**Folding toy drone in tilt-rotor helicopter style**

**Who and why**
- For children from 8 up, flying indoors and outdoors in calm air.
- We build it for a large toy brand that reopens the price every year. It is a cheap product, so cost decides between designs that both work.
- It should look like a tilt-rotor helicopter: a fuselage, a pod with rotors out on each side, and a small tail rotor. Only the look is fixed.

**Volume**
- 100,000 a year.

**Size and mass**
- Ready to fly: at most 400 mm across, 320 mm long and 80 mm high.
- Folded by hand, without tools: at most 170 mm wide and no longer than before. It stays put both open and folded.
- At most 150 g with battery.

**Flight**
- Hovers for 0.12 h (about 7 minutes) on a charge, at an average of 17 W.
- Holds its height when the child lets go of the sticks.
- Takes off from hard floors.

**Knocks and surroundings**
- Survives a drop of 0.5 m onto its landing gear on a hard floor.
- If it rolls sideways on a flat floor, fixed structure touches before a blade does.
- 5 to 40 °C, including damp summer air.

**Power and safety**
- Must work with the brand's charging lead: USB type A, 5 V, for a single 3.7 V lithium cell. The battery comes out for charging.
- The battery cover opens only with a tool, and its fastener cannot get lost.
- An off switch stops every rotor. A blocked rotor stops by itself.
- EN 71 and EN IEC 62115 apply.

**Upkeep**
- A parent can change a damaged lift propeller with a small cross-head screwdriver, and can see which one goes where.

## Design

**What the brief asks of the rotors**

I work at the 150 g limit, or 1.47 N. The hardest demands are 17 W in hover and a folded width of 170 mm. The first wants large, slow rotors; the second wants them to stow in line with the fuselage.

**Nothing tilts**

A real tilt-rotor needs a bearing and an actuator in each pod. The brief asks for hover and the look, not for wing-borne flight, so the pods stay fixed.

Two rotors alone would then need cyclic blade pitch to steer. Four plain rotors steer by speed: left against right rolls, and one diagonal against the other yaws. I put two on each pod, one above and one below.

If each pair were coaxial, pitch would rest on the tail rotor alone. I therefore set the upper shaft 17 mm ahead of the arm and the lower one 17 mm behind. A change of 10 g on every rotor gives 4 × 10 × 17 = 680 g mm of pitch, and the tail rotor, 166.5 mm aft, adds to it. The price is that the discs overlap, so each lower rotor works partly in the wash of the upper one.

**Large propellers through one gear pair**

For equal thrust, ideal hover power falls as diameter grows. A 65 mm propeller straight on the motor would need 135/65 = 2.1 times the power of a 135 mm one: 10 W of ideal power at 150 g instead of 4.8 W. Small motors and blades lose more than half, so 17 W would not do. The large propeller needs about 6 mN m, and a coreless 8.5 × 20 mm motor gives 0.95 mN m at 36,000 rpm.

One stage of 9 to 64 teeth, module 0.3, settles it: 0.95 × 7.11 × 0.9 = 6.1 mN m at 5,060 rpm. I estimate 45 g of lift per rotor, or 180 g in all: 1.2 times the weight at the 150 g limit, before any loss in the upper rotors' wash, which has yet to be worked out. Tooth load at peak torque is 2.0/1.35 = 1.5 N, about 9 MPa at the root of the 2 mm wide acetal wheel.

A 2 mm hardened steel shaft runs in two bronze bushes at the ends of a 22.3 mm nylon tower. Damp and warmth lengthen the tower by an estimated 0.2 mm, so each shaft has 0.5 mm of end float. A steel washer takes the lift.

**One pod piece, turned over**

Each pod carries both motor sockets and both towers in one nylon moulding, so the gear centres of 10.95 mm do not depend on a joint. The front drive is the rear one turned over. One cover, one guard, one wheel and one driver therefore each serve four places, which saves tools. Three crush ribs grip each motor and bush, so the drafted bores need no machining.

**Guards that still fold**

Full rings would protect best. Folded, though, the outer hub stands 59 mm from the middle, and a ring would make the craft at least 2 × (59 + 67.5) = 253 mm wide. I use a polypropylene ladder on each drive instead, one curving up and one down on each side.

Rolling over a skid, the lower guard meets the floor at 5.4° and the blade only at 6.7°. A load of 5 N at the tip gives about 40 MPa in the two rails where they leave the pod, above the yield of polypropylene. The guard therefore bends before the hinge suffers. The pod's nylon tongue, 7.8 × 2.4 mm, is the weak spot: 5 N × 90 mm over 7.5 mm³ is 60 MPa where it enters the arm, above the yield of damp nylon, and a screw hole weakens it just inside. The tongue must be made thicker before release, and hard knocks on a guard then tested.

**A hinge that carries wires**

The arms swing 85° rearward on 9 mm hollow pivots, moulded on one ABS cross member. The same 5 N, 144 mm from the hinge, gives about 14 MPa in the pivot, well inside ABS. The drop loads it more: at the cell's deceleration, 33 N for 18 g, the two 5 g motors alone give 18 N at 60 mm, or 22 MPa. A whole pod with its drives, about 25 g by estimate, gives 46 N and about 54 MPa, above the yield of ABS, so the pivots must be made stronger before release.

An acetal leaf drops into a notch at each end of travel. It releases at about 0.05 N m before friction, four times the 0.013 N m of one rotor at peak. A lug in a curved slot takes overtravel.

Four motor leads pass through each hinge. A round horn in the arm's eye guides them close to the axis, so they hardly change length. The cross member bears on the deck of the battery bay, and two ribs under each end carry the arm's moment.

**Fuselage, skids and tail**

The battery bay is the backbone. Frame halves, cross member, braces and skids all fasten to it, and canopy and chin are thin ABS skins, 0.95 mm thick. The polypropylene skids snap in with slit, barbed pegs; a collar under each socket takes the landing.

The boom is aluminium tube, 4.5 × 0.3 mm, weighing 1.3 g. It carries the tail leads inside, and two braces steady it at the tailplane.

Bare, the tail rotor's blades would meet a finger from the side at about 35,000 rpm. The nylon tail holder therefore carries a ring on three arms, 1 mm outside the blade tips. It adds about 0.7 g, and the slide that cores the holder's sleeve also shapes the gap under the ring.

**Battery, board and stopping**

The 700 mAh cell holds 2.6 Wh and can give 17.5 A. All five motors at peak take about 14.6 A, inside the 15 A fuse and connector. The cell lies between ribs 45.3 mm apart for its 44.5 mm length.

In the drop I estimate 33 N from the cell on the door. Two ribs up to 3.4 mm deep stiffen it, and two hooks reach 1.5 mm past the rear wall. Its M2 screw is captive and runs in a brass insert, because it is used at every charge.

The board floats on three silicone balls that keep vibration from its inertial sensor. A barometer under foam senses height. The slide switch carries only the supply of the logic and the lamp; without that, the low-side gates of all motors are pulled low. A shunt for each lift motor lets the firmware detect a blocked rotor, and a resettable fuse guards the tail motor.

**Making and assembling 100,000**

At this volume almost every plastic piece is injection moulded, with draft, even walls and few slides. Shafts are headed from wire, knurled, hardened and ground; bushes are sintered; foam is die-cut. Motors, pinions, cell, connectors, washers, dampers and screws are bought.

Each arm is built on the bench, then both go on the cross member, under caps and cover. That unit goes on the bay, followed by the frame with boom and tail drive, the braces and tailplane, board, skids, chin, canopy and battery. Lift propellers go on last, each with one screw. One pip marks one hand and two the other, on the blade and on the arm facing it.

**Check against the brief**

- Volume: suited to 100,000 a year. Cost: not costed; pieces, tools and assembly must be priced before we make an offer.
- Open size: met, 361 × 291 × 72 mm against 400 × 320 × 80 mm.
- Folded width: met, about 153 mm with the blades turned along the arms; length stays 291 mm. Folding by hand: met, 0.05 N m/60 mm is about 0.8 N at the pod, before friction.
- Stays open and folded: met by calculation; the feel is to be tested.
- Mass: met on estimate. I budgeted 112 g, but the pieces add up to about 129 g.
- Hover: to be tested. 2.6 Wh × 0.8/17 W = 0.12 h leaves no reserve, and extra mass cuts it directly. If hover takes more than 17 W once the lift rotors have rings, mass must come off; a larger cell would only add to the power.
- Height hold: to be tested.
- Take-off from hard floors: met for clearance, with the lift to be tested. The lower blades clear the floor by 10.8 mm, so grass and deep pile are out.
- Drop of 0.5 m: not met by calculation; to be tested once the pivots are stronger.
- Sideways roll: met, 5.4° against 6.7°.
- 5 to 40 °C and damp: to be tested; about 0.3 mm of float should remain.
- Charging: to be tested. The single 3.7 V cell comes out, but the brand's lead must end in the pin half of its BT3.0 connector. The brand has still to be asked; if its lead differs, our connector must change.
- Battery cover: met, with a captive screw.
- Off switch and blocked rotor: the circuit provides for both; to be tested with firmware.
- EN 71 and EN IEC 62115: not yet met, and still to be tested. The guards leave the blades open fore, aft and inboard, which is the main risk. The tail rotor has a ring round its blade tips. Before release each lift rotor needs one too, folding by hand within 170 mm. How it folds has still to be worked out, and folded width, mass and hover must then be checked again. The model does not have these four rings yet.
- Propeller change: met, with one cross-head screw and the pips.

One more trade-off: folded, the centre of mass moves about 30 mm aft, and the craft leans back on its lower guards.

design.py (build123d, millimetres) builds the pieces and their assembly, and ends with product, the parts list, where each made piece names the folder of its shop programs. Its other words: bodies: what moves as one, the first standing still; joins: how the copies of a body hold; joints: a tree, each at 0 in the pose drawn; after: joints that move first; holds_by: the pair that keeps a setting, or hand, or load; stops: copies that meet at the end of a range; couples: gears, screws, belts and cables; cables: drawn only; order: each copy with the way it comes from, and how far; show: about six seconds of the product at work; bends: pressed aside as the other moves; yearly: how many are made in a year; spec: the ratings, loads, sizes and flows of such a product; drives: what moves each axis; balances: it walks, flies, swims or balances. Part 1 of 3:

FILE: design.py
"""Folding helicopter-style toy drone: four geared lift rotors on two folding arms, and a tail rotor."""

import functools
import math
from bisect import bisect
from itertools import accumulate

from build123d import *


# ---------------------------------------------------------------- mouldings and screws
WALL = 0.95
FRAME_WALL, PLATE, COVER_WALL = 1.1, 1.05, 0.8
DRAFT, BORE_DRAFT = 1.0, 0.55
PRESS = 0.04  # interference of a hub on its shaft, without the crests of a knurl
CRUSH, CRUSH_RIB = 0.2, 0.9  # interference and width of crush ribs
SQUEEZE, SPLIT = 0.08, 0.1  # screwed halves are tight on what they hold, and each stands back from the joint, so that the screws squeeze
PLAY = 0.25
SMALL_PILOT, SMALL_CLEAR, SMALL_BOSS = 1.1, 1.6, 3.2  # for 1.4 tapping screws
PILOT, CLEAR, BOSS, WELL = 1.3, 1.9, 3.8, 3.5  # for 1.7 tapping screws
WELL_BOSS = WELL + 2 * WALL
PIP_D, PIP_HIGH, PIP_PITCH = 1.2, 0.3, 2.2  # one pip marks hand A and two mark hand B, on each blade's top and on its side of the arm

# ---------------------------------------------------------------- axes
ARM_Z = 43.0  # middle plane of arms and pods above the floor
DECK_Z = 35.0  # top of the battery bay; the fuselage's pieces measure z from here
HINGE_X = 37.0
ARM_LENGTH = 60.0  # hinge to the middle of the pod
FOLD = 85.0
SHAFT_Y = 17.0  # the upper rotor stands so far ahead of the arm, the lower one behind it
ROTOR_Z = 25.0  # blades above and below the arm
TAIL_Y = 166.5
BOOM_Z = 11.5
ARM_RISE = ARM_Z - DECK_Z

# ---------------------------------------------------------------- lift drive, as it stands for the lower rotor
MODULE, PINION_TEETH, WHEEL_TEETH, SHIFT, BACKLASH = 0.3, 9, 64, 0.3, 0.08
RATIO = WHEEL_TEETH / PINION_TEETH
MOTOR_Y = SHAFT_Y - MODULE * (PINION_TEETH + WHEEL_TEETH) / 2
MOTOR_D, MOTOR_LENGTH, MOTOR_SHAFT_D, MOTOR_SHAFT_OUT = 8.5, 20.0, 1.0, 4.0  # size 8520 coreless motor
MOTOR_FACE = 7.5
SOCKET_D, SOCKET_BACK, SOCKET_THROAT = 10.8, 1.6, 5.0
TOWER_D, TOWER_BORE, TOWER_GEAR_END, TOWER_PROP_END = 7.0, 4.2, 8.3, 14.0
SHAFT_D, SHAFT_LENGTH, SHAFT_CHAMFER = 2.0, 32.0, 0.2
KNURL_D = 1.9  # both ends are thinner, so that their knurls pass through the bushes
BUSH_D, BUSH_LENGTH, BUSH_BORE = 5.0, 2.0, 2.03
WASHER_D, WASHER_BORE, WASHER_T = 5.0, 2.2, 0.3
END_FLOAT = 0.5  # of each rotor shaft, as moulded: the nylon tower grows between wheel and driver with damp and warmth
WHEEL_Z, WHEEL_HUB_D, WHEEL_HUB, WHEEL_FACE = TOWER_GEAR_END + END_FLOAT, 4.6, 3.0, 2.0
WHEEL_RIM_D = 16.0
PINION_Z, PINION_FACE = 8.7, 2.9
DRIVER_Z, DRIVER_D, DRIVER_COLLAR_D, DRIVER_FLATS = TOWER_PROP_END + WASHER_T, 5.0, 6.0, 3.8
SHAFT_IN_DRIVER = SHAFT_LENGTH - WHEEL_Z - WHEEL_HUB - DRIVER_Z
JOURNAL = (SHAFT_IN_DRIVER, SHAFT_LENGTH - WHEEL_HUB)

# ---------------------------------------------------------------- propellers
PROP_R, HUB_D, HUB_HALF, HUB_WEB, HUB_MOUTH, ROOT_R = 67.5, 7.6, 4.0, 1.2, 5.5, 9.5
BLADE_LAND, BLADE_PIP_R = 0.55, 7.0
# radius, leading edge, trailing edge; then rise, pitch angle, camber and thickness
BLADE = [(0, 6.4, -6.4, 2.5, 0, 0.034, 1.2), (5, 6.4, -6.3, 2.4, 9, 0.031, 1.2), (10, 6.4, -8.6, 2.0, 18, 0.022, 1.2),
         (18, 6.2, -14.3, 1.55, 22.5, 0.012, 1.1), (21, 6.1, -14.7, 1.5, 22.5, 0.011, 1.1), (26, 6.0, -13.8, 1.45, 22, 0.011, 1.1),
         (38, 5.7, -11.1, 1.2, 19.5, 0.012, 1.0), (57, 5.1, -7.0, 0.8, 16, 0.014, 0.9), (63, 4.7, -5.5, 0.6, 15, 0.014, 0.9),
         (66, 3.6, -3.6, 0.6, 14, 0.014, 0.9), (PROP_R, 1.5, -0.9, 0.6, 14, 0.014, 0.9)]
TAIL_PROP_R, TAIL_HUB_D, TAIL_HUB_HALF, TAIL_PROP_Z = 17.0, 3.6, 2.0, 16.7
TAIL_BLADE = [(0, 1.3, -1.3, 0, 0, 0, 1.1), (3, 1.6, -1.6, 0, 26, 0, 1.1), (7, 2.6, -2.6, 0, 28, 0, 1.0), (12, 2.9, -2.9, 0, 23, 0, 0.9),
              (15.5, 2.3, -2.3, 0, 20, 0, 0.9), (TAIL_PROP_R, 0.8, -0.8, 0, 19, 0, 0.9)]

# ---------------------------------------------------------------- pod, from its middle
DRUM_D, DRUM_TALL, DRUM_LOW = 23.0, 13.3, 5.0
HOOD_HALF, HOOD_TOP, HOOD_END = 6.6, 14.3, 10.0
COVER_SCREW_X = 7.2
RIM_VENTS, RIM_VENT, RIM_VENT_DEEP = 7, (1.8, 2.2), 2.0  # notches over the edge of the tall drum: how many, how far in, how wide, how far down
TONGUE_HALF, TONGUE_T, TONGUE_END = 3.9, 1.2, 21.0  # half width, half thickness, length
PORT_HALF, PORT_HIGH = 4.2, 3.3  # opening for tongue and leads
# The guard's screw stands midway between its heel and the toe of the pod's two cheeks, so the root is clamped both ways
GUARD_ROOT, GUARD_BAR, GUARD_SCREW_X, GUARD_TOE, GUARD_CHEEK = 6.9, 10.5, 11.5, 16.0, 1.5
GUARD_PEG, GUARD_PEG_D, GUARD_PEG_IN, GUARD_LUG_D = (8.7, 5.7), 1.6, 2.4, 4.4
GUARD_Z, RAIL_DEEP, RAIL_WIDE, RAIL_TOP_WIDE, TIE_DEEP = 4.2, 3.2, 2.9, 2.0, 1.6
GUARD_KNEE, GUARD_HALF, GUARD_TIE, GUARD_BEND, GUARD_R, GUARD_SWEEP = 38.0, 10.8, (45.2, 49.4), 54.5, 28.0, 80.0  # the tips stand beyond the hubs
GUARD_LAND, GUARD_CORNER, END_BAR_T = 0.5, 2.5, 1.8
GUARD_CENTRE = GUARD_Z + RAIL_DEEP / 2 + GUARD_R

# ---------------------------------------------------------------- arm and hinge, from the hinge's axis
EYE_R, ARM_HALF_HIGH, ARM_FLOOR, ARM_ROOT_HALF, ARM_TIP_HALF = 10.5, 4.0, 1.0, 7.3, 5.3
ARM_END = ARM_LENGTH - HOOD_HALF - 0.2
ARM_SCREW, ARM_SCREW_SEAT = (16.0, 0), 2.4
TONGUE_SCREW, TONGUE_LUG_D, TONGUE_LUG_TOP, ARM_PIP_X = (48.5, 0), 4.6, ARM_HALF_HIGH + 0.5, 42.0
PIVOT_D, PIVOT_SLEEVE_D = 9.0, 11.4
STOP_RADII, STOP_ANGLES, STOP_RIB = (5.95, 9.25), (-72.0, -12.0), 14.0  # a curved lug in a slot of the arm ends the fold both ways
# The leads leave the eye through a gate in its rim. A round horn at the gate's edge carries them across the cross member's mouth as the arm folds,
# so no surplus builds up in the eye, and a cheek of the cross member covers the gate
LEAD_GATE, LEAD_GATE_HIGH, HORN_D, HORN_AT, CHEEK_ANGLES = (115.0, 175.0), 1.3, 2.4, (9.0, 111.0), (127.0, 141.0)
LEAD_NOTCH = (0.6, 2.9)
CAP_D, CAP_RIM, CAP_TOP, CAP_KEY, CAP_SEAT = 22.0, ARM_HALF_HIGH + PLAY, 8.5, (5.6, 3.8), 1.2
BEAM_HALF, BEAM_HIGH, BASE_HIGH, BEAM_SCREW_X = 7.5, 11.0, 3.7, 10.5
COVER_NOTCH = (5.5, 3.0)  # half width and rear end: the leads rise through the cover, so the cross member's walls run on unbroken
KEEL_DEEP, KEEL_FULL_X, KEEL_RING = 6.0, 25.0, 3.5  # two ribs under the floor carry each pivot's moment past the cut for the eye
SPIGOT_D, DOWEL_D, DOWEL_AT = 3.1, 1.6, (10.5, 4.7)  # the cover's spigots hold the cross member's parts together; the deck's dowels place it
DETENT_TAIL = 3.0
DETENT_HALF, DETENT_T, DETENT_ROOT, DETENT_NOSE, NOTCH_DEEP, DETENT_PRELOAD = 4.5, 1.5, 15.6, (6.2, 9.2), 0.85, 0.3
DETENT_RELIEF = (4.0, 0.4)  # length and rise of the bevel under the tip, which keeps it off the floor while the nose is out of its notch
DETENT_Z = BASE_HIGH - DETENT_T

# ---------------------------------------------------------------- frame
FRAME_HALF, FRAME_FRONT, FRAME_TOP, FRAME_KNEE = 8.0, -27.0, 25.0, 22.0
TOP_FRONT, TOP_DROP, TOP_PILOT_END = -21.0, 3.8, 2.4
BLOCK_FRONT, BLOCK_REAR, BLOCK_HALF, BLOCK_HALF_HIGH, BLOCK_SEAT = 35.5, 49.5, 7.6, 8.7, 2.6
BLOCK_SCREW_Y = 43.3
BLOCK_SCREWS = [(BLOCK_SCREW_Y, BOOM_Z + way * 5.1) for way in (1, -1)]
FOOT_X, FOOT_YS, FOOT_HIGH = 4.7, (-20.0, 11.0), 5.2
TOP_SCREWS = [(-6.5, 21.7), (30.2, 19.4)]
WING_POST, WING_POST_X, WING_PAD, WING_SPOT = (22.6, 19.5), 14.7, 2.0, 3.0

# ---------------------------------------------------------------- battery bay, board and switch
BAY_HALF, BAY_FRONT, BAY_REAR, BAY_DEEP = 14.0, -47.0, 20.0, 12.6
NOSE_HALF, NOSE_END = 6.0, -75.0
POUCH, PROTECTION = (25.0, 42.0, 9.0), (24.0, 2.5, 8.0)  # size 902542, and its protection board, folded on the front end
CELL_REAR, CELL_PLAY, CELL_PAD, PAD_SQUEEZE = 13.0, 0.4, (24.0, 42.0, 1.5), 0.4
CELL_Y, CELL_FRONT, CELL_TOP = CELL_REAR - POUCH[1] / 2, CELL_REAR - POUCH[1] - PROTECTION[1], POUCH[2] - BAY_DEEP
DOOR_SCREW_Y, HOOK_X, HOOK_WIDE, HOOK_SLOT = -47.2, 8.5, 4.0, (-11.6, -10.1)
# The door carries the cell in a hard landing: two ribs keep it from bowing, and its hooks reach through the rear wall, so that they stay in their slots
HOOK_OUT, DOOR_SWING = 1.5, 6.0
DOOR_RIB_X, DOOR_RIB_T, DOOR_RIB_FRONT = 11.5, 1.1, -44.2
DOOR_RIB_DEEP, DOOR_RIB_FULL, DOOR_RIB_ENDS = 3.4, (-26.0, -4.0), (1.8, 0.6)  # its depth, the stretch that has it, and its depth at front and rear
INSERT_D, INSERT_LENGTH, INSERT_HOLE, INSERT_BOSS = 3.2, 3.0, 3.0, 5.6  # M2: the door is opened for every charge
# The door's screw is captive: its thread is run once through the door's tapped lip, and then only its neck slides there
DOOR_SCREW_D, DOOR_SCREW_PITCH, DOOR_SCREW_LENGTH, DOOR_SCREW_NECK = 2.0, 0.4, 8.0, 1.4
DOOR_LIP, DOOR_POCKET, DOOR_TURRET_D = 1.8, 2.3, 4.4
DOOR_TURRET_TOP = DOOR_SCREW_LENGTH - INSERT_LENGTH - PLATE - BAY_DEEP
SWITCH, SWITCH_Z, SWITCH_TRAVEL = (8.5, 3.5, 3.7), -6.5, 2.0  # slide switch SS12D00
SWITCH_PINS, SWITCH_PIN_ROOM = (-2.5, 0, 2.5), (3.3, 2.2)  # half width and depth of the room behind the switch
SWITCH_BACK = BAY_REAR - SWITCH[1]
DECK_VENTS = [(-5.5, 5.5, -16, 7), (-12, -9, -21, -9), (9, 12, -21, -9), (-3.5, 3.5, -67, -62), (-3.5, 3.5, -55, -51.5)]
PIGTAIL_WAY = (-4.0, 6.0, -40.5, -35.0)
DOOR_VENT, DOOR_VENT_PITCH, DOOR_VENTS = (19.0, 1.8), 3.6, 11
BOARD, BOARD_Y, BOARD_CORNER = (25.0, 44.0, 0.8), -52.0, 3.0
BOARD_HOLES = [(-9.7, 12.4), (9.7, 12.4), (0, -19.0)]
# The board floats on three hollow silicone balls, buttoned into it and into turrets of the deck; nothing rigid joins the two
DAMPER_D, DAMPER_HIGH, DAMPER_WALL, DAMPER_NECK, DAMPER_BORE, DAMPER_BUTTON, DAMPER_SEAT = 5.4, 3.3, 0.5, 3.0, 1.6, (4.2, 1.2), 2.2
BOARD_Z = DAMPER_SEAT + DAMPER_HIGH
DAMPER_PLACES = [(x, BOARD_Y + y) for x, y in BOARD_HOLES]
# x, y and turn of each socket; all have two poles at 1.25 mm, and their plugs are drawn as keyed blocks
LIFT_SOCKETS, LIFT_SOCKET = [(-9.8, 6.6, 90), (-9.8, 18.2, 90), (9.8, 6.6, -90), (9.8, 18.2, -90)], (5.5, 4.2, 5.5)  # Molex Micro-Lock Plus 505568
SOCKETS, SOCKET = [(4.0, 19.3, 0), (-4.0, 19.3, 0), (6.5, -18.5, 0)], (4.25, 3.2, 4.2)  # Molex PicoBlade 53047: tail motor, switch and lamp
LEAD_PITCH, PLUG_OUT = 1.25, 1.5
# The cell's connector hangs on a pigtail and lies on the door, ahead of the cell: it is drawn out of the bay to be parted
CELL_SOCKET, CELL_PLUG_GRIP, CELL_PITCH = (7.6, 4.4, 7.5), 6.5, 3.0  # BT3.0, two 1.5 mm pins; its sizes are approximate
CONNECTOR_Y, CONNECTOR_HALF, CONNECTOR_Z = -40.2, (CELL_SOCKET[2] + CELL_PLUG_GRIP) / 2, CELL_SOCKET[1] / 2 - BAY_DEEP
PIGTAIL_HOLES = [(1.8, 15.0), (4.6, 15.0)]  # plus and minus, on the board
AERIAL_AT = (-11.0, -12.0)
BAROMETER_AT, BAROMETER, FOAM, FOAM_CORNER = (-7.5, -17.5), (2.5, 2.0, 0.95), (5.0, 5.0, 3.0), 0.8

# ---------------------------------------------------------------- skids and braces
SKID_X, SKID_D, SKID_FRONT, SKID_REAR = 31.0, 2.6, -58.0, 27.0
SKID_SOCKET_X, SKID_SOCKET_YS, SKID_FOOT_YS = 20.5, (-27.9, 18.5), (-36.0, 20.0)
SKID_KNEE_Z, STRUT_D, PEG_D, PEG_IN, SKID_SOCKET_D = 20.3, 3.5, 3.3, 5.5, 5.8
WEB_T, WEB_ROOT, CROSS_RIB_HIGH = 1.7, 3.0, 4.0  # each socket stands on a web as high as the bay; a rib across the deck joins the front pair
FOOT_D, KNEE_D = 3.4, 3.8
# A collar under each socket takes the landing; the peg is slit, and the barbs of its two prongs spring out above the socket
PEG_COLLAR_D, PEG_BARB_D, PEG_BARB_WIDE, PEG_SLIT, PEG_SOLID, PEG_TIP = 4.1, 4.0, 1.6, 1.0, 1.5, 2.6
SKID_LEAN = math.degrees(math.atan2(SKID_X - SKID_SOCKET_X, SKID_KNEE_Z - FOOT_D / 2))
BRACE_D, EYE_D, EYE_T, BRACE_BEND, BRACE_FRONT, BRACE_LUG = 2.0, 4.4, 2.4, 1.6, (15.0, 22.6), 4.0

# ---------------------------------------------------------------- tail
BOOM_D, BOOM_WALL, BOOM_FRONT, BOOM_REAR, BOOM_HOLE = 4.5, 0.3, 37.0, 159.0, 1.6
LEAD_BORE = 2.4  # at both ends of the boom it keeps the leads off the sawn edge
TAILPLANE_Y, TAILPLANE_SCREW_X, TAILPLANE_UNDER, TAILPLANE_T = 105.0, 4.9, 3.2, 1.1
TAILPLANE = [(0, -7.6), (5.3, -5.1), (20.5, 2.9), (22.4, 5.6), (22.5, 13.6), (21.6, 13.6), (19.8, 10.2), (2.5, 6.1)]
SLEEVE_D, SLEEVE_LENGTH, CUP_D, CUP_TOP = 6.7, 20.0, 8.2, 10.0
TAIL_RING_D, TAIL_RING_BORE, TAIL_RING_ARMS = 38.2, 36.2, (30, 150, 270)  # the ring round the tail rotor's tips, and the angles of its arms, clear of the fin
TAIL_MOTOR_D, TAIL_MOTOR_LENGTH, TAIL_SHAFT_D, TAIL_MOTOR_Z = 6.0, 12.0, 0.8, 2.0  # size 612 coreless motor
FIN_X, FIN_SCREW_YS = 5.1, (-17.5, -13.0)
FIN = [(-20.5, 2), (-20.5, -3), (-16, -23), (-12, -24), (-11.5, -14), (-9, -2), (-9.5, 3), (-3.5, 11.5), (-8, 11.5)]  # side outline
BRACE_RUN = math.hypot(BRACE_FRONT[0] - TAILPLANE_SCREW_X, TAILPLANE_Y - BRACE_FRONT[1])
BRACE_Z = -BAY_DEEP - EYE_T / 2
BRACE_RISE = BOOM_Z - BRACE_Z

# ---------------------------------------------------------------- canopy and chin
NOSE_Y, WING_END, SEAM_Z, SEAM_SLOPE = -105.0, 31.0, 13.6, 0.12
HULL = [(NOSE_Y, 0, 0, 0), (-102.5, 3.9, 3.0, 3.1), (-95, 8.1, 6.0, 6.5), (-86, 11.7, 8.5, 9.7), (-71, 15.7, 12.0, 14.5), (-52, 18.3, 14.3, 18.5),
        (-36, 19.4, 15.0, 20.0), (-17, 20.0, 14.6, 20.2), (-2, 20.0, 14.2, 20.2), (11, 18.8, 14.0, 20.2), (22, 17.3, 14.0, 20.2),
        (WING_END + 4, 15.3, 14.0, 20.2)]
SHOULDER, SHOULDER_RISE = [(0, -57), (7.3, -55), (15.2, -47), (17.4, -34), (17.8, -6)], 0.6
CROWN_Y, CROWN_RISE, CROWN = -10.0, 3.0, [(17.0, 18.0, 32.0), (29.5, 15.0, 25.5)]  # z and the two half axes
SPINE, SPINE_RISE = [(-65.5, 4.0), (-56, 5.0), (-45, 6.0), (-30, 7.2)], 1.7  # y, half width of its top
NECK = (14.4, -8.5, -21.0)  # the opening behind the crown: half width, y of the horns, y of its middle
WING_TOP = [(-13, 34), (-8.5, 24.5), (-3, 20.8), (10, 21.3), (24, 23.0), (WING_END - 0.6, 22.4), (WING_END, 16)]
CHIN_EDGE = [(-53, -16), (-50, -6), (-46, -2.5), (-16, 4.5), (-9.5, 14)]
CHIN_NOSE_SCREW, CHIN_BAY_SCREW, CHIN_PINS, LAMP_AT = (-82.0, 3.0), (-58.0, -5.0), (17.0, -30.0), (-93.0, -1.4)


# ================================================================ sketch and feature helpers
def outline(*points):
    return Face(Wire.make_polygon([(x, y, 0) for x, y in points]))


def both_sides(points):
    """A half outline and its mirror image in x."""
    return [*points, *((-x, y) for x, y in points[::-1] if x)]


def oblong(x0, x1, y0, y1, r=0):
    face = outline((x0, y0), (x1, y0), (x1, y1), (x0, y1))
    return face.fillet_2d(r, face.vertices()) if r else face


def disc(d, x=0, y=0):
    return Pos(x, y) * Face(Wire.make_circle(d / 2))


def flats(d, across):
    return disc(d) & oblong(-d, d, -across / 2, across / 2)


def polar(r, angle):
    return r * math.cos(math.radians(angle)), r * math.sin(math.radians(angle))


def sector(r0, r1, first, last):
    inner, outer = ([polar(r, angle) for angle in (first, (first + last) / 2, last)] for r in (r0, r1))
    return Face(Wire([Edge.make_three_point_arc(*outer), Edge.make_line(outer[2], inner[2]), Edge.make_three_point_arc(*inner[::-1]),
                      Edge.make_line(inner[0], outer[0])]))


def prism(sketch, z0, z1, mode=Mode.ADD, on=Plane.XY, draft=DRAFT, edge=0):
    """Extrudes the sketch from z0 to z1 of the plane, narrowing by the draft on the way; edge rounds the far rim."""
    for face in sketch.faces():
        face, way = face if face.normal_at().Z > 0 else -face, (0, 0, abs(z1 - z0))
        solid = Solid.extrude_taper(face, way, draft) if draft else Solid.extrude(face, way)
        if edge:
            solid = solid.fillet(edge, solid.faces().sort_by(Axis.Z)[-1].edges())
        add(on.offset(z0).location * (solid if z1 > z0 else solid.mirror(Plane.XY)), mode=mode)


def posts(places, z0, z1, d, mode=Mode.ADD, on=Plane.XY, draft=DRAFT):
    """Round bosses or cored holes, d across at z0 and narrowing toward z1."""
    high = abs(z1 - z0)
    tip = d / 2 - high * math.tan(math.radians(draft))
    across = on.x_dir * 0.8 + on.y_dir * 0.6  # keeps the round face's seam clear of ribs and walls
    for x, y in places:
        foot = Plane(on.from_local_coords((x, y, z0)), across, on.z_dir * (z1 - z0))
        add(Solid.make_cone(d / 2, tip, high, foot) if draft else Solid.make_cylinder(d / 2, high, foot), mode=mode)


def holes(places, z0, z1, d, on=Plane.XY, draft=0):
    posts(places, z0, z1, d, Mode.SUBTRACT, on, draft)


def seat(places, z0, z1, d, on=Plane.XY, lead=0.3, mode=Mode.SUBTRACT, draft=0):
    """A round seat with a lead-in chamfer at its mouth, z0."""
    posts(places, z0, z1, d, mode, on, draft)
    posts(places, z0, z0 + math.copysign(lead, z1 - z0), d + lead * 2 * math.tan(math.radians(30)), mode, on, 30)


def ribbed_seat(at, z0, z1, d, on=Plane.XY):
    """The room of a drafted bore in which three straight crush ribs grip a round part, d across, along its whole length."""
    mouth = d + 0.06 + 2 * abs(z1 - z0) * math.tan(math.radians(BORE_DRAFT))
    ribs = [(at[0] + x, at[1] + y) for x, y in (polar((d - CRUSH + CRUSH_RIB) / 2, 90 + 120 * k) for k in range(3))]
    with BuildPart() as room:
        seat([at], z0, z1, mouth, on, 0.2, Mode.ADD, BORE_DRAFT)
        holes(ribs, z0 + math.copysign(0.6, z1 - z0), z1, CRUSH_RIB, on)
    return room.part


def pips(hand, x, z0, z1):
    """The pips of hand A or B, in a row across x."""
    count = 1 + "AB".index(hand)
    posts([(x, PIP_PITCH * (k - (count - 1) / 2)) for k in range(count)], z0, z1, PIP_D, draft=3)


def rod(a, b, d, tip=None):
    a, b = Vector(a), Vector(b)
    foot = Plane(a, z_dir=b - a)
    add(Solid.make_cone(d / 2, tip / 2, (b - a).length, foot) if tip else Solid.make_cylinder(d / 2, (b - a).length, foot))


def between(rows, x):
    """The row at x, on curves that pass through the given rows and never overshoot them."""
    rates = [[(v - u) / (b[0] - a[0]) for u, v in zip(a, b)] for a, b in zip(rows, rows[1:])]
    slopes = [rates[0], *([2 * p * q / (p + q) if p * q > 0 else 0 for p, q in zip(a, b)] for a, b in zip(rates, rates[1:])), rates[-1]]
    k = min(max(bisect([row[0] for row in rows], x) - 1, 0), len(rows) - 2)
    h = rows[k + 1][0] - rows[k][0]
    t = (x - rows[k][0]) / h
    return [(1 + 2 * t) * (1 - t) ** 2 * a + t * (1 - t) ** 2 * h * p + t * t * (3 - 2 * t) * b + t * t * (t - 1) * h * q
            for a, b, p, q in zip(rows[k], rows[k + 1], slopes[k], slopes[k + 1])]


# ================================================================ canopy and chin
def seam(y):
    """Height of the joint between canopy and chin, which is also their parting plane."""
    return SEAM_Z + SEAM_SLOPE * y


def hull_section(y, half, high, fullness, past=0.6):
    """Half an oval that stands just past the seam (hangs, if high is negative), drafted at its widest."""
    base = seam(y) - math.copysign(past, high)
    high += math.copysign(past, high)
    lean = min(0.04 * abs(high), 0.5 * half)
    turns = [k * math.pi / 200 for k in range(201)]
    rise = [math.sin(t) ** (2 / fullness) if 0 < k < 200 else 0 for k, t in enumerate(turns)]
    fine = [Vector((half - lean * r) * math.copysign(abs(math.cos(t)) ** (2 / fullness), math.cos(t)), y, base + high * r) for t, r in zip(turns, rise)]
    run = [0, *accumulate((b - a).length for a, b in zip(fine, fine[1:]))]
    spots = [(bisect(run, s := run[-1] * k / 10) - 1, s) for k in range(1, 10)]
    points = [fine[0], *(fine[i] + (fine[i + 1] - fine[i]) * ((s - run[i]) / (run[i + 1] - run[i])) for i, s in spots), fine[-1]]
    ways = [Vector(-lean, 0, way * high).normalized() * (run[-1] / 10) for way in (1, -1)]
    return Wire([Edge.make_spline(points, ways, parameters=list(range(11)), scale=False), Edge.make_line(fine[-1], fine[0])])


@functools.cache
def hull(side, grow=0.0):
    """The fuselage's skin above (1) or below (-1) the seam, grown or shrunk. Only the skin itself ends exactly on the seam."""
    rows = [(math.sqrt(y - NOSE_Y), half, high if side > 0 else deep) for y, half, high, deep in HULL]
    sections, count = [], 22
    for k in range(count + 1):
        s = 0.3 + (rows[-1][0] - 0.3 - 0.05 * (grow >= 0)) * k / count
        (_, half, high), (_, wider, higher) = between(rows, s), between(rows, s + 0.01)
        across, up = math.atan2(wider - half, 0.02 * s), math.atan2(higher - high, 0.02 * s)
        y = NOSE_Y + s * s - grow * math.sin(across)
        high += grow * (1 - math.sin(across) * math.sin(up)) / math.cos(up)
        sections.append(hull_section(y, half + grow * math.cos(across), side * high, 2.5 if side > 0 else 3.0))
    other_side = outline(*((y, seam(y)) for y in (-150, 100)), (100, -side * 50), (-150, -side * 50))
    with BuildPart() as skin:
        add(Solid.make_loft(sections))
        if not grow:
            prism(other_side, -30, 30, Mode.SUBTRACT, Plane.YZ, 0)
    return skin.part


def spine(inset):
    """The ridge that runs from the crown down into the windscreen."""
    sections = []
    for y, half in SPINE:
        top = seam(y) + between(HULL, y)[2] + SPINE_RISE - inset
        half, foot = half - 0.6 * inset, half - 0.6 * inset + 2.9
        back = 1.4 * inset * (y == SPINE[0][0])
        top += 0.3 * back
        sections.append(Wire.make_polygon([(-foot, y + back - 2, top - 4.5), (foot, y + back - 2, top - 4.5), (half, y + back, top), (-half, y + back, top)]))
    return Solid.make_loft(sections)


@functools.cache
def canopy_skin(inset):
    """Hull, crown and spine as one body, shrunk by inset."""
    cowl = Solid.make_loft([Pos(0, CROWN_Y, z) * Wire.make_ellipse(a - 1.1 * inset, b - 1.2 * inset) for z, a, b in CROWN])
    with BuildPart() as skin:
        add(hull(1, -inset))
        add(cowl & hull(1, CROWN_RISE - inset))
        add(spine(inset))
    return skin.part


@functools.cache
def canopy_opening():
    """What is open behind the crown, between and above the two wings."""
    half, horn, middle = NECK
    with BuildSketch(mode=Mode.PRIVATE) as neck:
        with BuildLine():
            ThreePointArc((-half, horn), (0, middle), (half, horn))
            Polyline((half, horn), (half - 1, horn + 8), (1 - half, horn + 8), (-half, horn))
        make_face()
    with BuildPart() as opening:
        prism(neck.sketch, 33, 19, draft=2)
        prism(outline(*WING_TOP, (WING_END + 9, 16), (WING_END + 9, 34)), -25, 25, on=Plane.YZ, draft=0)
    return opening.part


def make_canopy():
    pins = [(way * CHIN_PINS[0], CHIN_PINS[1]) for way in (1, -1)]
    screw_y, screw_z = CHIN_NOSE_SCREW
    with BuildPart() as shoulder:
        prism(outline(*both_sides(SHOULDER)), 13.5, 30, draft=3)
        add(hull(1, SHOULDER_RISE), mode=Mode.INTERSECT)
    with BuildPart() as bosses:
        posts([(0, screw_y)], 16, seam(screw_y) - 0.3, BOSS + 0.4)
        posts(pins, 22, seam(CHIN_PINS[1]) + 0.3, 3.8)
        for side in (1, -1):  # flat pads meet the frame's posts
            prism(oblong(*sorted((side * (WING_POST_X - 0.05), side * 20)), WING_POST[0] - 2.2, WING_POST[0] + 2.2), 25, seam(WING_POST[0]) + 0.6, draft=0.6)
        add(hull(1, -WALL / 2), mode=Mode.INTERSECT)
    with BuildPart() as canopy:
        add(canopy_skin(0))
        add(shoulder.part)
        add(canopy_skin(WALL), mode=Mode.SUBTRACT)
        add(bosses.part)
        posts([(0, screw_y)], screw_z + 1, screw_z, BOSS - 0.2)
        add(canopy_opening(), mode=Mode.SUBTRACT)
        holes([(0, screw_y)], screw_z, seam(screw_y) + between(HULL, screw_y)[2] - 1.2, PILOT + 0.04, draft=BORE_DRAFT)
        holes(pins, seam(CHIN_PINS[1]), seam(CHIN_PINS[1]) + 3, 1.6)
        for side in (1, -1):
            holes([WING_POST], side * (WING_POST_X - 1), side * 20, SMALL_CLEAR, Plane.YZ)
            holes([WING_POST], side * (WING_POST_X + WING_PAD), side * 20, WING_SPOT, Plane.YZ)
    return canopy.part


def chin_opening():
    return outline(*CHIN_EDGE, (CHIN_EDGE[-1][0], 22), (40, 22), (40, -16))


def make_chin():
    pins = [(way * CHIN_PINS[0], CHIN_PINS[1]) for way in (1, -1)]
    with BuildPart() as bosses:
        for y, z in (CHIN_NOSE_SCREW, CHIN_BAY_SCREW):
            posts([(0, y)], z - 12, z, WELL_BOSS + 0.6)
        posts([(0, LAMP_AT[0])], -7, LAMP_AT[1], 5.4)
        posts(pins, -4, seam(CHIN_PINS[1]) + 0.2, 4.0)
        add(hull(-1, -WALL / 2), mode=Mode.INTERSECT)
    with BuildPart() as chin:
        add(hull(-1))
        add(hull(-1, -WALL), mode=Mode.SUBTRACT)
        add(bosses.part)
        posts(pins, seam(CHIN_PINS[1]), seam(CHIN_PINS[1]) + 2.5, 1.4)
        prism(chin_opening(), -25, 25, Mode.SUBTRACT, Plane.YZ, 0)
        for y, z in (CHIN_NOSE_SCREW, CHIN_BAY_SCREW):
            holes([(0, y)], z - 12, z - FRAME_WALL, WELL + 0.4, draft=DRAFT)
            holes([(0, y)], z - 2, z + 1, CLEAR)
        holes([(0, LAMP_AT[0])], -8, 0, 3.1)  # takes a 3 mm lamp
    return chin.part


# ================================================================ frame
def top_profile(down):
    """The line of the frame's top from front to rear, as seen from the side, lowered by down."""
    return [(TOP_FRONT, FRAME_TOP - down), (FRAME_KNEE, FRAME_TOP - down), (BLOCK_FRONT, FRAME_TOP - TOP_DROP - down)]


def frame_rooms():
    """The hollows of the right half: the open spine, the boom block and the boom's two seats."""
    half_high = BLOCK_HALF_HIGH - 0.6 - FRAME_WALL
    with BuildPart() as rooms:
        prism(oblong(BLOCK_FRONT - 5, BLOCK_REAR + 5, -5, 30), 0, SPLIT, on=Plane.YZ, draft=0)
        prism(oblong(FRAME_FRONT - 5, BLOCK_FRONT + 0.25, -5, 30), 0, FRAME_HALF - FRAME_WALL, on=Plane.YZ)
        prism(oblong(BLOCK_FRONT + BLOCK_SEAT, BLOCK_REAR - FRAME_WALL, BOOM_Z - half_high, BOOM_Z + half_high), 0, BLOCK_HALF - FRAME_WALL, on=Plane.YZ,
              edge=2.9)
        posts([(0, BOOM_Z)], PLAY - BOOM_FRONT, -BLOCK_REAR - 2, BOOM_D - SQUEEZE, on=Plane.XZ, draft=0)
        posts([(0, BOOM_Z)], PLAY - BOOM_FRONT, -BLOCK_FRONT + 1, LEAD_BORE, on=Plane.XZ, draft=0)
    return rooms.part


def frame_half():
    """What both halves share, drawn as the right one."""
    inside, notch, low = FRAME_HALF - FRAME_WALL, BEAM_HALF + PLAY, BOOM_Z - BLOCK_HALF_HIGH
    high = BOOM_Z + BLOCK_HALF_HIGH
    side = [(FRAME_FRONT, 15), *top_profile(FRAME_WALL), (BLOCK_FRONT + 1.4, high - 0.5),
            (BLOCK_FRONT + 1.4, low + 0.3), (BLOCK_FRONT - 2, low + 0.3), (FRAME_KNEE, 0), (notch, 0), (notch, BEAM_HIGH + PLATE + PLAY),
            (-notch, BEAM_HIGH + PLATE + PLAY), (-notch, 0), (FRAME_FRONT, 0)]
    windows = [[(-23, 8), (-11.5, 8), (-11.5, 20), (-18.5, 20), (-23, 14.5)], [(-2.5, 15.5), (11, 15.5), (15, 20.5), (-2.5, 20.5)],
               [(11.5, 8), (17, 8), (17, 3.5), (21, 3.5), (21, 15), (18, 15)], [(24, 4), (32.5, 6.5), (32.5, 15), (24, 15)]]
    with BuildSketch(mode=Mode.PRIVATE) as plan:
        add(outline(*side[::-1]))
        offset(amount=inside * math.tan(math.radians(DRAFT)), kind=Kind.INTERSECTION)
    with BuildPart() as half:
        prism(plan.sketch, 0, FRAME_HALF, on=Plane.YZ)
        prism(oblong(BLOCK_FRONT - 5, BLOCK_REAR + 5, low + 0.6, high - 0.6), 0, BLOCK_HALF, on=Plane.YZ, edge=4.0)
        prism(oblong(BLOCK_REAR + 0.2, BLOCK_REAR + 6, low, high), 0, FRAME_HALF, Mode.SUBTRACT, Plane.YZ, 0)
        prism(oblong(BLOCK_REAR - 1.2, BLOCK_REAR + 0.4, low, high), 0, FRAME_HALF + 0.6, on=Plane.YZ)
        add(frame_rooms(), mode=Mode.SUBTRACT)
        for window in windows:
            prism(outline(*window), inside, FRAME_HALF, Mode.SUBTRACT, Plane.YZ, 0)
        for y in FOOT_YS:
            prism(oblong(y - 2, y + 2, 0, FOOT_HIGH), inside, FOOT_X - 2, on=Plane.YZ)
        holes([(FOOT_X, y) for y in FOOT_YS], 0, FOOT_HIGH + 0.1, PILOT)
        holes(TOP_SCREWS, inside, FRAME_HALF, SMALL_CLEAR, Plane.YZ)
        posts([WING_POST], FRAME_HALF, WING_POST_X, SMALL_BOSS + 0.1, on=Plane.YZ)
        holes([WING_POST], WING_POST_X, WING_POST_X - 4, SMALL_PILOT, Plane.YZ)
    return half.part


def block_bosses(d):
    with BuildPart() as bosses:
        posts(BLOCK_SCREWS, BLOCK_HALF, SPLIT, d, on=Plane.YZ)
        prism(oblong(BLOCK_FRONT - 5, BLOCK_REAR + 5, BOOM_Z - BLOCK_HALF_HIGH + 1.1, BOOM_Z + BLOCK_HALF_HIGH - 1.1), 0, BLOCK_HALF - 0.5, Mode.INTERSECT,
              Plane.YZ, edge=3.5)
    return bosses.part


def make_frame_right():
    inside = BLOCK_HALF - 0.5
    with BuildPart() as frame:
        add(frame_half())
        add(block_bosses(BOSS + 0.2))
        holes(BLOCK_SCREWS, 0, 5, PILOT, Plane.YZ)
        posts([(BLOCK_SCREW_Y, BOOM_Z)], inside, BOOM_D / 2 + 0.1, 2.6, on=Plane.YZ)  # its pin keys the boom
        posts([(BLOCK_SCREW_Y, BOOM_Z)], BOOM_D / 2 + 0.1, BOOM_D / 2 - 0.9, BOOM_HOLE - 0.15, on=Plane.YZ)
    return frame.part


def make_frame_left():
    with BuildPart() as frame:
        add(frame_half())
        add(block_bosses(WELL_BOSS + 0.3))
        mirror(about=Plane.YZ, mode=Mode.REPLACE)
        holes(BLOCK_SCREWS, -FRAME_HALF, -SPLIT - FRAME_WALL, WELL + 0.2, Plane.YZ, DRAFT)
        holes(BLOCK_SCREWS, -SPLIT - FRAME_WALL, 0, CLEAR, Plane.YZ)
    return frame.part


def make_frame_top():
    with BuildSketch(mode=Mode.PRIVATE) as vents:
        with Locations((0, 26.8)):
            Ellipse(3.8, 1.7)
        with Locations((0, 33.3)):
            SlotOverall(5.5, 1.6)
        with Locations((0, -2.8)):
            SlotOverall(6.0, 2.4)
        with Locations((0, 3.0)):
            Circle(2.7)
        with Locations((0, 9.2)):
            Ellipse(2.9, 1.9)
        with Locations((0, 18.3), (0, -12.6)):
            Circle(3.8)
            Rectangle(8, 1.3, mode=Mode.SUBTRACT)
            Rectangle(1.3, 8, mode=Mode.SUBTRACT)
    inside = FRAME_HALF - FRAME_WALL
    with BuildPart() as top:
        prism(outline(*top_profile(0), *top_profile(FRAME_WALL)[::-1]), -FRAME_HALF, FRAME_HALF, on=Plane.YZ, draft=0)
        prism(vents.sketch, 15, 26, Mode.SUBTRACT, draft=0)
        for y, z in TOP_SCREWS:
            for side in (1, -1):
                prism(oblong(*sorted((side * (TOP_PILOT_END - 0.9), side * inside)), y - 1.6, y + 1.6), z + 2.8, z - 1.7, draft=0.5)
        holes(TOP_SCREWS, inside, TOP_PILOT_END, SMALL_PILOT, Plane.YZ)
        holes(TOP_SCREWS, -inside, -TOP_PILOT_END, SMALL_PILOT, Plane.YZ)
    return top.part


# ================================================================ battery bay
def bay_plan(inset):
    return oblong(inset - BAY_HALF, BAY_HALF - inset, BAY_FRONT + inset, BAY_REAR - inset, 2.5 - inset)


def bay_rooms():
    """The cell's room, and the hollow under the board's tray, whose walls are cut away toward its tip to follow the chin."""
    relief = outline((BAY_FRONT - 1.0, -BAY_DEEP - 1), (BAY_FRONT - 2.0, -6), (NOSE_END - 1, -2), (NOSE_END - 1, -BAY_DEEP - 1))
    with BuildPart() as rooms:
        prism(bay_plan(WALL), -BAY_DEEP, -WALL)
        prism(oblong(WALL - NOSE_HALF, NOSE_HALF - WALL, NOSE_END + WALL, BAY_FRONT - 0.1), -BAY_DEEP, -WALL)
        prism(relief, -NOSE_HALF - 1, NOSE_HALF + 1, on=Plane.YZ, draft=0)
    return rooms.part


def hook_slots():
    return [oblong(x - HOOK_WIDE / 2 - 0.2, x + HOOK_WIDE / 2 + 0.2, *HOOK_SLOT) for x in (HOOK_X, -HOOK_X)]


def switch_window():
    return oblong(-SWITCH[0] / 2 - 0.1, SWITCH[0] / 2 + 0.1, SWITCH_Z - SWITCH[2] / 2 - 0.1, SWITCH_Z + SWITCH[2] / 2 + 0.1)


def switch_coring():
    """The hollow above the switch, open through the deck."""
    with BuildPart() as coring:
        prism(oblong(-4.3, 4.3, SWITCH_BACK, BAY_REAR - 1.2), 0, SWITCH_Z + SWITCH[2] / 2 + 1.1)
    return coring.part


SKID_SOCKETS = [(side * SKID_SOCKET_X, y) for side in (1, -1) for y in SKID_SOCKET_YS]
BRACE_LUGS = [(side * BRACE_FRONT[0], BRACE_FRONT[1]) for side in (-1, 1)]
FRAME_FEET = [(side * FOOT_X, y) for side in (1, -1) for y in FOOT_YS]
BEAM_SCREWS = [(side * BEAM_SCREW_X, 0) for side in (-1, 1)]


DOWELS = [(side * DOWEL_AT[0], side * DOWEL_AT[1]) for side in (-1, 1)]


def skid_web(y, high):
    """A bulkhead from socket to socket that reaches so high above the deck; the bay's room is cut out of it."""
    rim, edge = -BAY_DEEP, SKID_SOCKET_X - SKID_SOCKET_D / 2 + 0.7
    shoulder = [(edge - 1.2, 0), (BAY_HALF - 1, high)] if high else [(BAY_HALF + 1, 0)]
    with BuildPart() as web:
        prism(oblong(-SKID_SOCKET_X, SKID_SOCKET_X, y - WEB_T / 2, y + WEB_T / 2), rim, high, draft=BORE_DRAFT)
        prism(outline(*both_sides([(edge + 0.4, rim), (edge, rim + PEG_IN), *shoulder])), -50, 50, Mode.INTERSECT, Plane.XZ, 0)
    return web.part


def turret_notch():
    """The gap in the front wall, under the insert's boss, in which the door's turret slides."""
    half = DOOR_TURRET_D / 2 + 0.3
    return oblong(-half, half, BAY_FRONT - 1, BAY_FRONT + 2)


def make_battery_bay():
    rim, cell_front, cell_rear = -BAY_DEEP, CELL_FRONT - CELL_PLAY, CELL_REAR + CELL_PLAY
    with BuildPart() as bay:
        prism(bay_plan(0), rim, 0)
        prism(oblong(-NOSE_HALF, NOSE_HALF, NOSE_END, BAY_FRONT + 1, 0.5), rim, 0)
        posts(SKID_SOCKETS, rim, rim + PEG_IN, SKID_SOCKET_D)
        for y, high in zip(SKID_SOCKET_YS, (CROSS_RIB_HIGH, 0)):
            add(skid_web(y, high))
        for x, y in SKID_SOCKETS[::2]:  # the front feet stand ahead of their sockets and twist them
            prism(oblong(*sorted((x, math.copysign(BAY_HALF - 0.5, x))), y - WEB_ROOT / 2, y + WEB_ROOT / 2), rim, rim + PEG_IN - 0.2)
        posts(BRACE_LUGS, rim, rim + BRACE_LUG, BOSS + 0.4)
        for x, y in BRACE_LUGS:
            prism(outline((x - 0.8, y + x / 25), (x * 0.82 - 0.8, BAY_REAR - 1.2 + x / 25), (x * 0.82 + 0.8, BAY_REAR - 1.2 - x / 25), (x + 0.8, y - x / 25)),
                  rim, rim + BRACE_LUG - 0.5)
        add(bay_rooms(), mode=Mode.SUBTRACT)
        for way in (1, -1):  # ribs press the cell's pad clear of the screw heads, and hold the cell lengthwise
            prism(oblong(way * 7.6 - 0.5, way * 7.6 + 0.5, CELL_Y - POUCH[1] / 2, cell_rear + 0.5), -WALL, CELL_TOP + CELL_PAD[2] - PAD_SQUEEZE)
            for y, inner in ((cell_front - 1.2, 9.8), (cell_rear, 6.9)):
                prism(oblong(*sorted((way * inner, way * (BAY_HALF - 0.5))), y, y + 1.2), -WALL, rim + 0.5, draft=0.5)
        half, deep = SWITCH_PIN_ROOM  # two shoulders take the finger's push, and a wall keeps the pins from the cell
        prism(oblong(-5.6, 5.6, cell_rear, BAY_REAR - 0.5), -WALL, SWITCH_Z - 3.0, draft=BORE_DRAFT)
        prism(oblong(-half - 0.1, half + 0.1, SWITCH_BACK - deep + 0.1, SWITCH_BACK + 0.2), SWITCH_Z - 3.0, 0, Mode.SUBTRACT, draft=BORE_DRAFT)
        add(switch_coring(), mode=Mode.SUBTRACT)
        posts([(0, DOOR_SCREW_Y)], -WALL, DOOR_TURRET_TOP, INSERT_BOSS + 0.2, draft=BORE_DRAFT)
        prism(turret_notch(), rim, DOOR_TURRET_TOP, Mode.SUBTRACT)
        posts([(0, CHIN_BAY_SCREW[0])], -WALL, CHIN_BAY_SCREW[1], BOSS + 0.2)
        posts(DAMPER_PLACES, 0, DAMPER_SEAT, DAMPER_BUTTON[0] + 0.4 + 2 * WALL)
        holes(DAMPER_PLACES, -WALL, DAMPER_SEAT - WALL, DAMPER_BUTTON[0] + 0.4, draft=DRAFT)
        holes(DAMPER_PLACES, 0, DAMPER_SEAT, DAMPER_NECK)
        posts(DOWELS, 0, FRAME_WALL + 0.2, DOWEL_D)
        posts(DOWELS, FRAME_WALL + 0.2, DETENT_Z - 0.2, DOWEL_D - 0.05, draft=25)
        # Four cones guide the frame down between them, just behind the cross rib
        posts([(side * (FRAME_HALF + 1.05), y) for side in (1, -1) for y in (FRAME_FRONT + 3, BAY_REAR - 3)], 0, 2, 2, draft=12)
        holes([(0, DOOR_SCREW_Y)], DOOR_TURRET_TOP, -WALL, INSERT_HOLE + 0.03, draft=BORE_DRAFT)
        holes([(0, CHIN_BAY_SCREW[0])], CHIN_BAY_SCREW[1], 0, PILOT)
        holes(BRACE_LUGS, rim, rim + BRACE_LUG, PILOT)
        seat(SKID_SOCKETS, rim, rim + PEG_IN, PEG_D + 0.05, draft=BORE_DRAFT)
        holes(FRAME_FEET + BEAM_SCREWS, -WALL, 0, CLEAR)
        for opening in (*DECK_VENTS, PIGTAIL_WAY):
            prism(oblong(*opening, 1), -WALL, 0, Mode.SUBTRACT, draft=0)
        for window in (*hook_slots(), switch_window()):
            prism(window, -BAY_REAR, SWITCH[1] - BAY_REAR, Mode.SUBTRACT, Plane.XZ, 0)
    return bay.part


DOOR_END = BAY_REAR - WALL - 0.3


def door_ribs(under):
    """A rib along each edge, deepest under the cell, and a tie across their front ends that leads the load to the screw."""
    front, rear, (front_deep, rear_deep) = DOOR_RIB_FRONT, DOOR_END - 0.5, DOOR_RIB_ENDS
    depth = outline((front, under), (front, under - front_deep), *((y, under - DOOR_RIB_DEEP) for y in DOOR_RIB_FULL), (rear, under - rear_deep), (rear, under))
    half = DOOR_RIB_T / 2
    plan = oblong(-DOOR_RIB_X - half, DOOR_RIB_X + half, front, rear) - oblong(half - DOOR_RIB_X, DOOR_RIB_X - half, front + DOOR_RIB_T, rear + 1)
    with BuildPart() as ribs:
        prism(plan, under, under - DOOR_RIB_DEEP, draft=BORE_DRAFT)
        prism(depth, -BAY_HALF, BAY_HALF, Mode.INTERSECT, Plane.YZ, 0)
    return ribs.part


def make_battery_door():
    under, top, tip = -BAY_DEEP - PLATE, -BAY_DEEP, BAY_REAR + HOOK_OUT
    with BuildPart() as door:
        prism(oblong(-BAY_HALF, BAY_HALF, BAY_FRONT, DOOR_END, 2.5), under, top, draft=0)
        for way in (1, -1):
            x = way * HOOK_X
            hook = outline((DOOR_END - 1.2, top), (DOOR_END, top), (DOOR_END, HOOK_SLOT[0] + 0.1), (tip - 0.3, HOOK_SLOT[0] + 0.1),
                           (tip, HOOK_SLOT[0] + 0.4), (tip, HOOK_SLOT[1] - PLAY), (DOOR_END - 1.1, HOOK_SLOT[1] - PLAY))
            prism(hook, x - HOOK_WIDE / 2, x + HOOK_WIDE / 2, on=Plane.YZ, draft=0)
            prism(oblong(way * 12.3 - 0.5, way * 12.3 + 0.5, BAY_FRONT + 5, BAY_FRONT + 14), top, top + 1.5)
        add(door_ribs(under))
        posts([(0, DOOR_SCREW_Y)], under, top, DOOR_TURRET_D + 0.6, draft=0)
        posts([(0, DOOR_SCREW_Y)], top, DOOR_TURRET_TOP, DOOR_TURRET_D)
        holes([(0, DOOR_SCREW_Y)], DOOR_TURRET_TOP, under + DOOR_LIP, DOOR_POCKET, draft=BORE_DRAFT)
        holes([(0, DOOR_SCREW_Y)], under, under + DOOR_LIP, DOOR_SCREW_D)
        with BuildSketch(Plane.XY.offset(under)), Locations((0, CELL_Y)), GridLocations(0, DOOR_VENT_PITCH, 1, DOOR_VENTS):
            SlotOverall(*DOOR_VENT)
        extrude(amount=PLATE, mode=Mode.SUBTRACT)
    return door.part


# ================================================================ hinges
HINGES = [(-HINGE_X, 0), (HINGE_X, 0)]
PIVOT_WEB = ARM_RISE + CAP_SEAT - FRAME_WALL


def cap_key(grow):
    return flats(CAP_KEY[0] + 2 * grow, CAP_KEY[1] + 2 * grow)

def keel():
    """Under the right pivot: a ring that continues its sleeve, and two ribs that run in from it and fade out beside the bay."""
    half, start = PIVOT_SLEEVE_D / 2, BAY_HALF + 0.5
    depth = outline((start, 0), (start, -1), (KEEL_FULL_X, -KEEL_DEEP), (HINGE_X - half, -KEEL_DEEP), (HINGE_X + half + 0.5, -KEEL_RING), (HINGE_X + half + 0.5, 0))
    with BuildPart() as ribs:
        posts([HINGES[1]], 0, -KEEL_DEEP, PIVOT_SLEEVE_D, draft=BORE_DRAFT)
        for side in (1, -1):
            prism(oblong(start - 1, HINGE_X, *sorted((side * (half + 0.1), side * (half - FRAME_WALL)))), 0, -KEEL_DEEP, draft=BORE_DRAFT)
        holes([HINGES[1]], -KEEL_DEEP, 0, PIVOT_SLEEVE_D - 2 * FRAME_WALL, draft=BORE_DRAFT)
        prism(depth, -BEAM_HALF, BEAM_HALF, Mode.INTERSECT, Plane.XZ, 0)
    return ribs.part


def make_cross_member():
    (near, far), (first, last) = STOP_RADII, STOP_ANGLES
    reach, eye_bottom, eye_top = HINGE_X - 7, ARM_RISE - ARM_HALF_HIGH, ARM_RISE + ARM_HALF_HIGH
    with BuildPart() as beam:
        prism(oblong(-reach, reach, -BEAM_HALF, BEAM_HALF), 0, BEAM_HIGH, draft=0.5)
        holes(HINGES, BEAM_HIGH, BASE_HIGH, 2 * EYE_R + 0.9, draft=DRAFT)
        posts(HINGES, 0, BASE_HIGH, CAP_D)
        add([keel(), keel().mirror(Plane.YZ)])
        for at, angles in zip(HINGES, ([180 - angle for angle in CHEEK_ANGLES[::-1]], CHEEK_ANGLES)):
            loft([Pos(*at, z) * sector(EYE_R + 0.3 + lean, EYE_R + 1.5 - lean, angles[0] + 5 * lean, angles[1] - 5 * lean)
                  for z, lean in ((0, 0), (ARM_RISE + LEAD_GATE_HIGH + 0.5, 0.13))])
        prism(oblong(-HINGE_X, HINGE_X, 1.1 - BEAM_HALF, BEAM_HALF - 1.1), BEAM_HIGH, FRAME_WALL, Mode.SUBTRACT, draft=0.5)
        holes(HINGES, BASE_HIGH, FRAME_WALL, CAP_D - 2.4, draft=DRAFT)
        posts(HINGES, FRAME_WALL, eye_bottom - PLAY, PIVOT_SLEEVE_D)
        posts(HINGES, eye_bottom - PLAY, eye_top, PIVOT_D, draft=0.5)
        for at, angles in zip(HINGES, ((180 - last, 180 - first), (first, last))):
            prism(Pos(*at) * sector(near - 0.6, far + 0.9, angles[0] + 1, angles[1] - 1), FRAME_WALL, BASE_HIGH, draft=0)
            loft([Pos(*at, z) * sector(near + lean, far - lean, angles[0] + 10 * lean, angles[1] - 10 * lean)
                  for z, lean in ((FRAME_WALL, -0.035), (ARM_RISE - 1.2, 0.035))])
            cores = [polar((near + far) / 2, sum(angles) / 2 + turn) for turn in (-9, 9)]
            holes([(at[0] + x, y) for x, y in cores], ARM_RISE - 1.2, FRAME_WALL, 1.4, draft=BORE_DRAFT)
        for way in (1, -1):  # the detent's bed, a stop behind it and a guide on each side of it
            posts([(way * BEAM_SCREW_X, 0)], FRAME_WALL, DETENT_Z, 5.6)
            for end, top in ((0, DETENT_Z), (DETENT_TAIL + 0.1, BASE_HIGH)):
                prism(oblong(*sorted((way * (BEAM_SCREW_X - DETENT_TAIL - 1.2), way * (BEAM_SCREW_X - end))), -1.2, 1.2), FRAME_WALL, top, draft=0)
            prism(oblong(*sorted((way * (DETENT_ROOT - 1.2), way * DETENT_ROOT)), 0.5 - BEAM_HALF, BEAM_HALF - 0.5), FRAME_WALL, DETENT_Z)
            for side in (1, -1):
                prism(oblong(*sorted((way * (DETENT_ROOT - 1.2), way * DETENT_ROOT)), *sorted((side * (DETENT_HALF + 0.1), side * (BEAM_HALF - 0.5)))),
                      FRAME_WALL, BASE_HIGH, draft=0)
            prism(cap_key(0.08), eye_top, ARM_RISE + CAP_SEAT, Mode.SUBTRACT, Plane((way * HINGE_X, 0, 0)))
        holes(HINGES, 0, PIVOT_WEB, PIVOT_D - 2.4, draft=DRAFT)
        holes(HINGES, 0, eye_top, CLEAR)
        for at in BEAM_SCREWS:
            add(ribbed_seat(at, DETENT_Z, 0, SPIGOT_D), mode=Mode.SUBTRACT)
        holes(DOWELS, 0, FRAME_WALL, DOWEL_D + 0.1)
        prism(oblong(-5.5, 5.5, -4.5, 4.5, 1.5), 0, FRAME_WALL, Mode.SUBTRACT, draft=0)
    return beam.part


def make_cross_cover():
    with BuildSketch(mode=Mode.PRIVATE) as plan:
        Rectangle(2 * HINGE_X - 14, 2 * BEAM_HALF - 0.2)
        with Locations(*HINGES):
            Circle(EYE_R + 0.45, mode=Mode.SUBTRACT)
        add(oblong(-COVER_NOTCH[0], COVER_NOTCH[0], -2 * BEAM_HALF, COVER_NOTCH[1], 1.5), mode=Mode.SUBTRACT)
    with BuildPart() as cover:
        prism(plan.sketch, BEAM_HIGH, BEAM_HIGH + PLATE, draft=0)
        posts(BEAM_SCREWS, BEAM_HIGH, BASE_HIGH, BOSS + 0.6)
        posts(BEAM_SCREWS, BASE_HIGH, 0.2, SPIGOT_D, draft=0)
        for way in (1, -1):  # a foot holds the detent's root down; lips find the walls
            prism(oblong(*sorted((way * (BEAM_SCREW_X + 1), way * DETENT_ROOT)), -0.6, 0.6), BEAM_HIGH, BASE_HIGH)
            for y in (BEAM_HALF - 1.7, 1.7 - BEAM_HALF):
                prism(oblong(*sorted((way * 14, way * 23)), y - 0.5, y + 0.5), BEAM_HIGH, BEAM_HIGH - 1.2)
        holes(BEAM_SCREWS, 0.2, BEAM_HIGH - 3, PILOT + 0.05, draft=BORE_DRAFT)
    return cover.part


def ridge(half_top, z_top, high):
    """The section of the detent's nose and of the notches that it drops into, with flanks at 45 degrees."""
    return outline((-half_top - high, z_top - high), (half_top + high, z_top - high), (half_top, z_top), (-half_top, z_top))


def make_detent():
    tip, heel = (HINGE_X - BEAM_SCREW_X - r for r in DETENT_NOSE)
    high = ARM_RISE - ARM_HALF_HIGH + NOTCH_DEEP - BASE_HIGH
    run, rise = DETENT_RELIEF
    with BuildPart() as detent:
        prism(oblong(-DETENT_TAIL, tip, -DETENT_HALF, DETENT_HALF, 0.8), 0, DETENT_T, draft=0)
        prism(ridge(0.15 + DETENT_PRELOAD, DETENT_T + high, high), heel, tip, on=Plane.YZ, draft=0)
        prism(outline((tip - run, 0), (tip, 0), (tip, rise)), -DETENT_HALF, DETENT_HALF, Mode.SUBTRACT, Plane.XZ, 0)
        seat([(0, 0)], DETENT_T, 0, SPIGOT_D + 0.1)
    return detent.part


def make_hinge_cap():
    with BuildPart() as cap:
        prism(disc(CAP_D), CAP_RIM, CAP_TOP, edge=1.2)
        prism(disc(CAP_D - 2 * FRAME_WALL), CAP_RIM, CAP_TOP - FRAME_WALL, Mode.SUBTRACT, edge=0.4)
        posts([(0, 0)], CAP_TOP - FRAME_WALL, ARM_HALF_HIGH + 0.03, PIVOT_SLEEVE_D + 0.6)  # the detent presses the arm up against this ring
        holes([(0, 0)], ARM_HALF_HIGH + 0.03, CAP_TOP - FRAME_WALL, PIVOT_SLEEVE_D - 1.5, draft=DRAFT)
        prism(cap_key(0.05), CAP_TOP - FRAME_WALL, CAP_SEAT)
        holes([(0, 0)], CAP_SEAT, CAP_TOP - 2, PILOT)
    return cap.part


# ================================================================ arms, drawn as the right one, each shell with its open side at z = 0
def arm_plan(inset, past=0.0):
    with BuildSketch(mode=Mode.PRIVATE) as plan:
        Circle(EYE_R - inset)
        add(outline((0, inset - ARM_ROOT_HALF), (ARM_END + past, inset - ARM_TIP_HALF), (ARM_END + past, ARM_TIP_HALF - inset), (0, ARM_ROOT_HALF - inset)))
    return plan.sketch


def arm_rooms():
    first, last = LEAD_GATE
    angles = [first + (last - first) * k / 4 for k in range(5)]
    with BuildPart() as rooms:
        prism(arm_plan(FRAME_WALL, 1), 0, ARM_HALF_HIGH - ARM_FLOOR)
        prism(outline(*(polar(EYE_R + 2, angle) for angle in angles), *(polar(EYE_R - 2, angle) for angle in angles[::-1])), 0, LEAD_GATE_HIGH, draft=0)
        prism(oblong(ARM_LENGTH / 2, ARM_END + 1, -ARM_ROOT_HALF, ARM_ROOT_HALF), 0, SPLIT, draft=0)
    return rooms.part
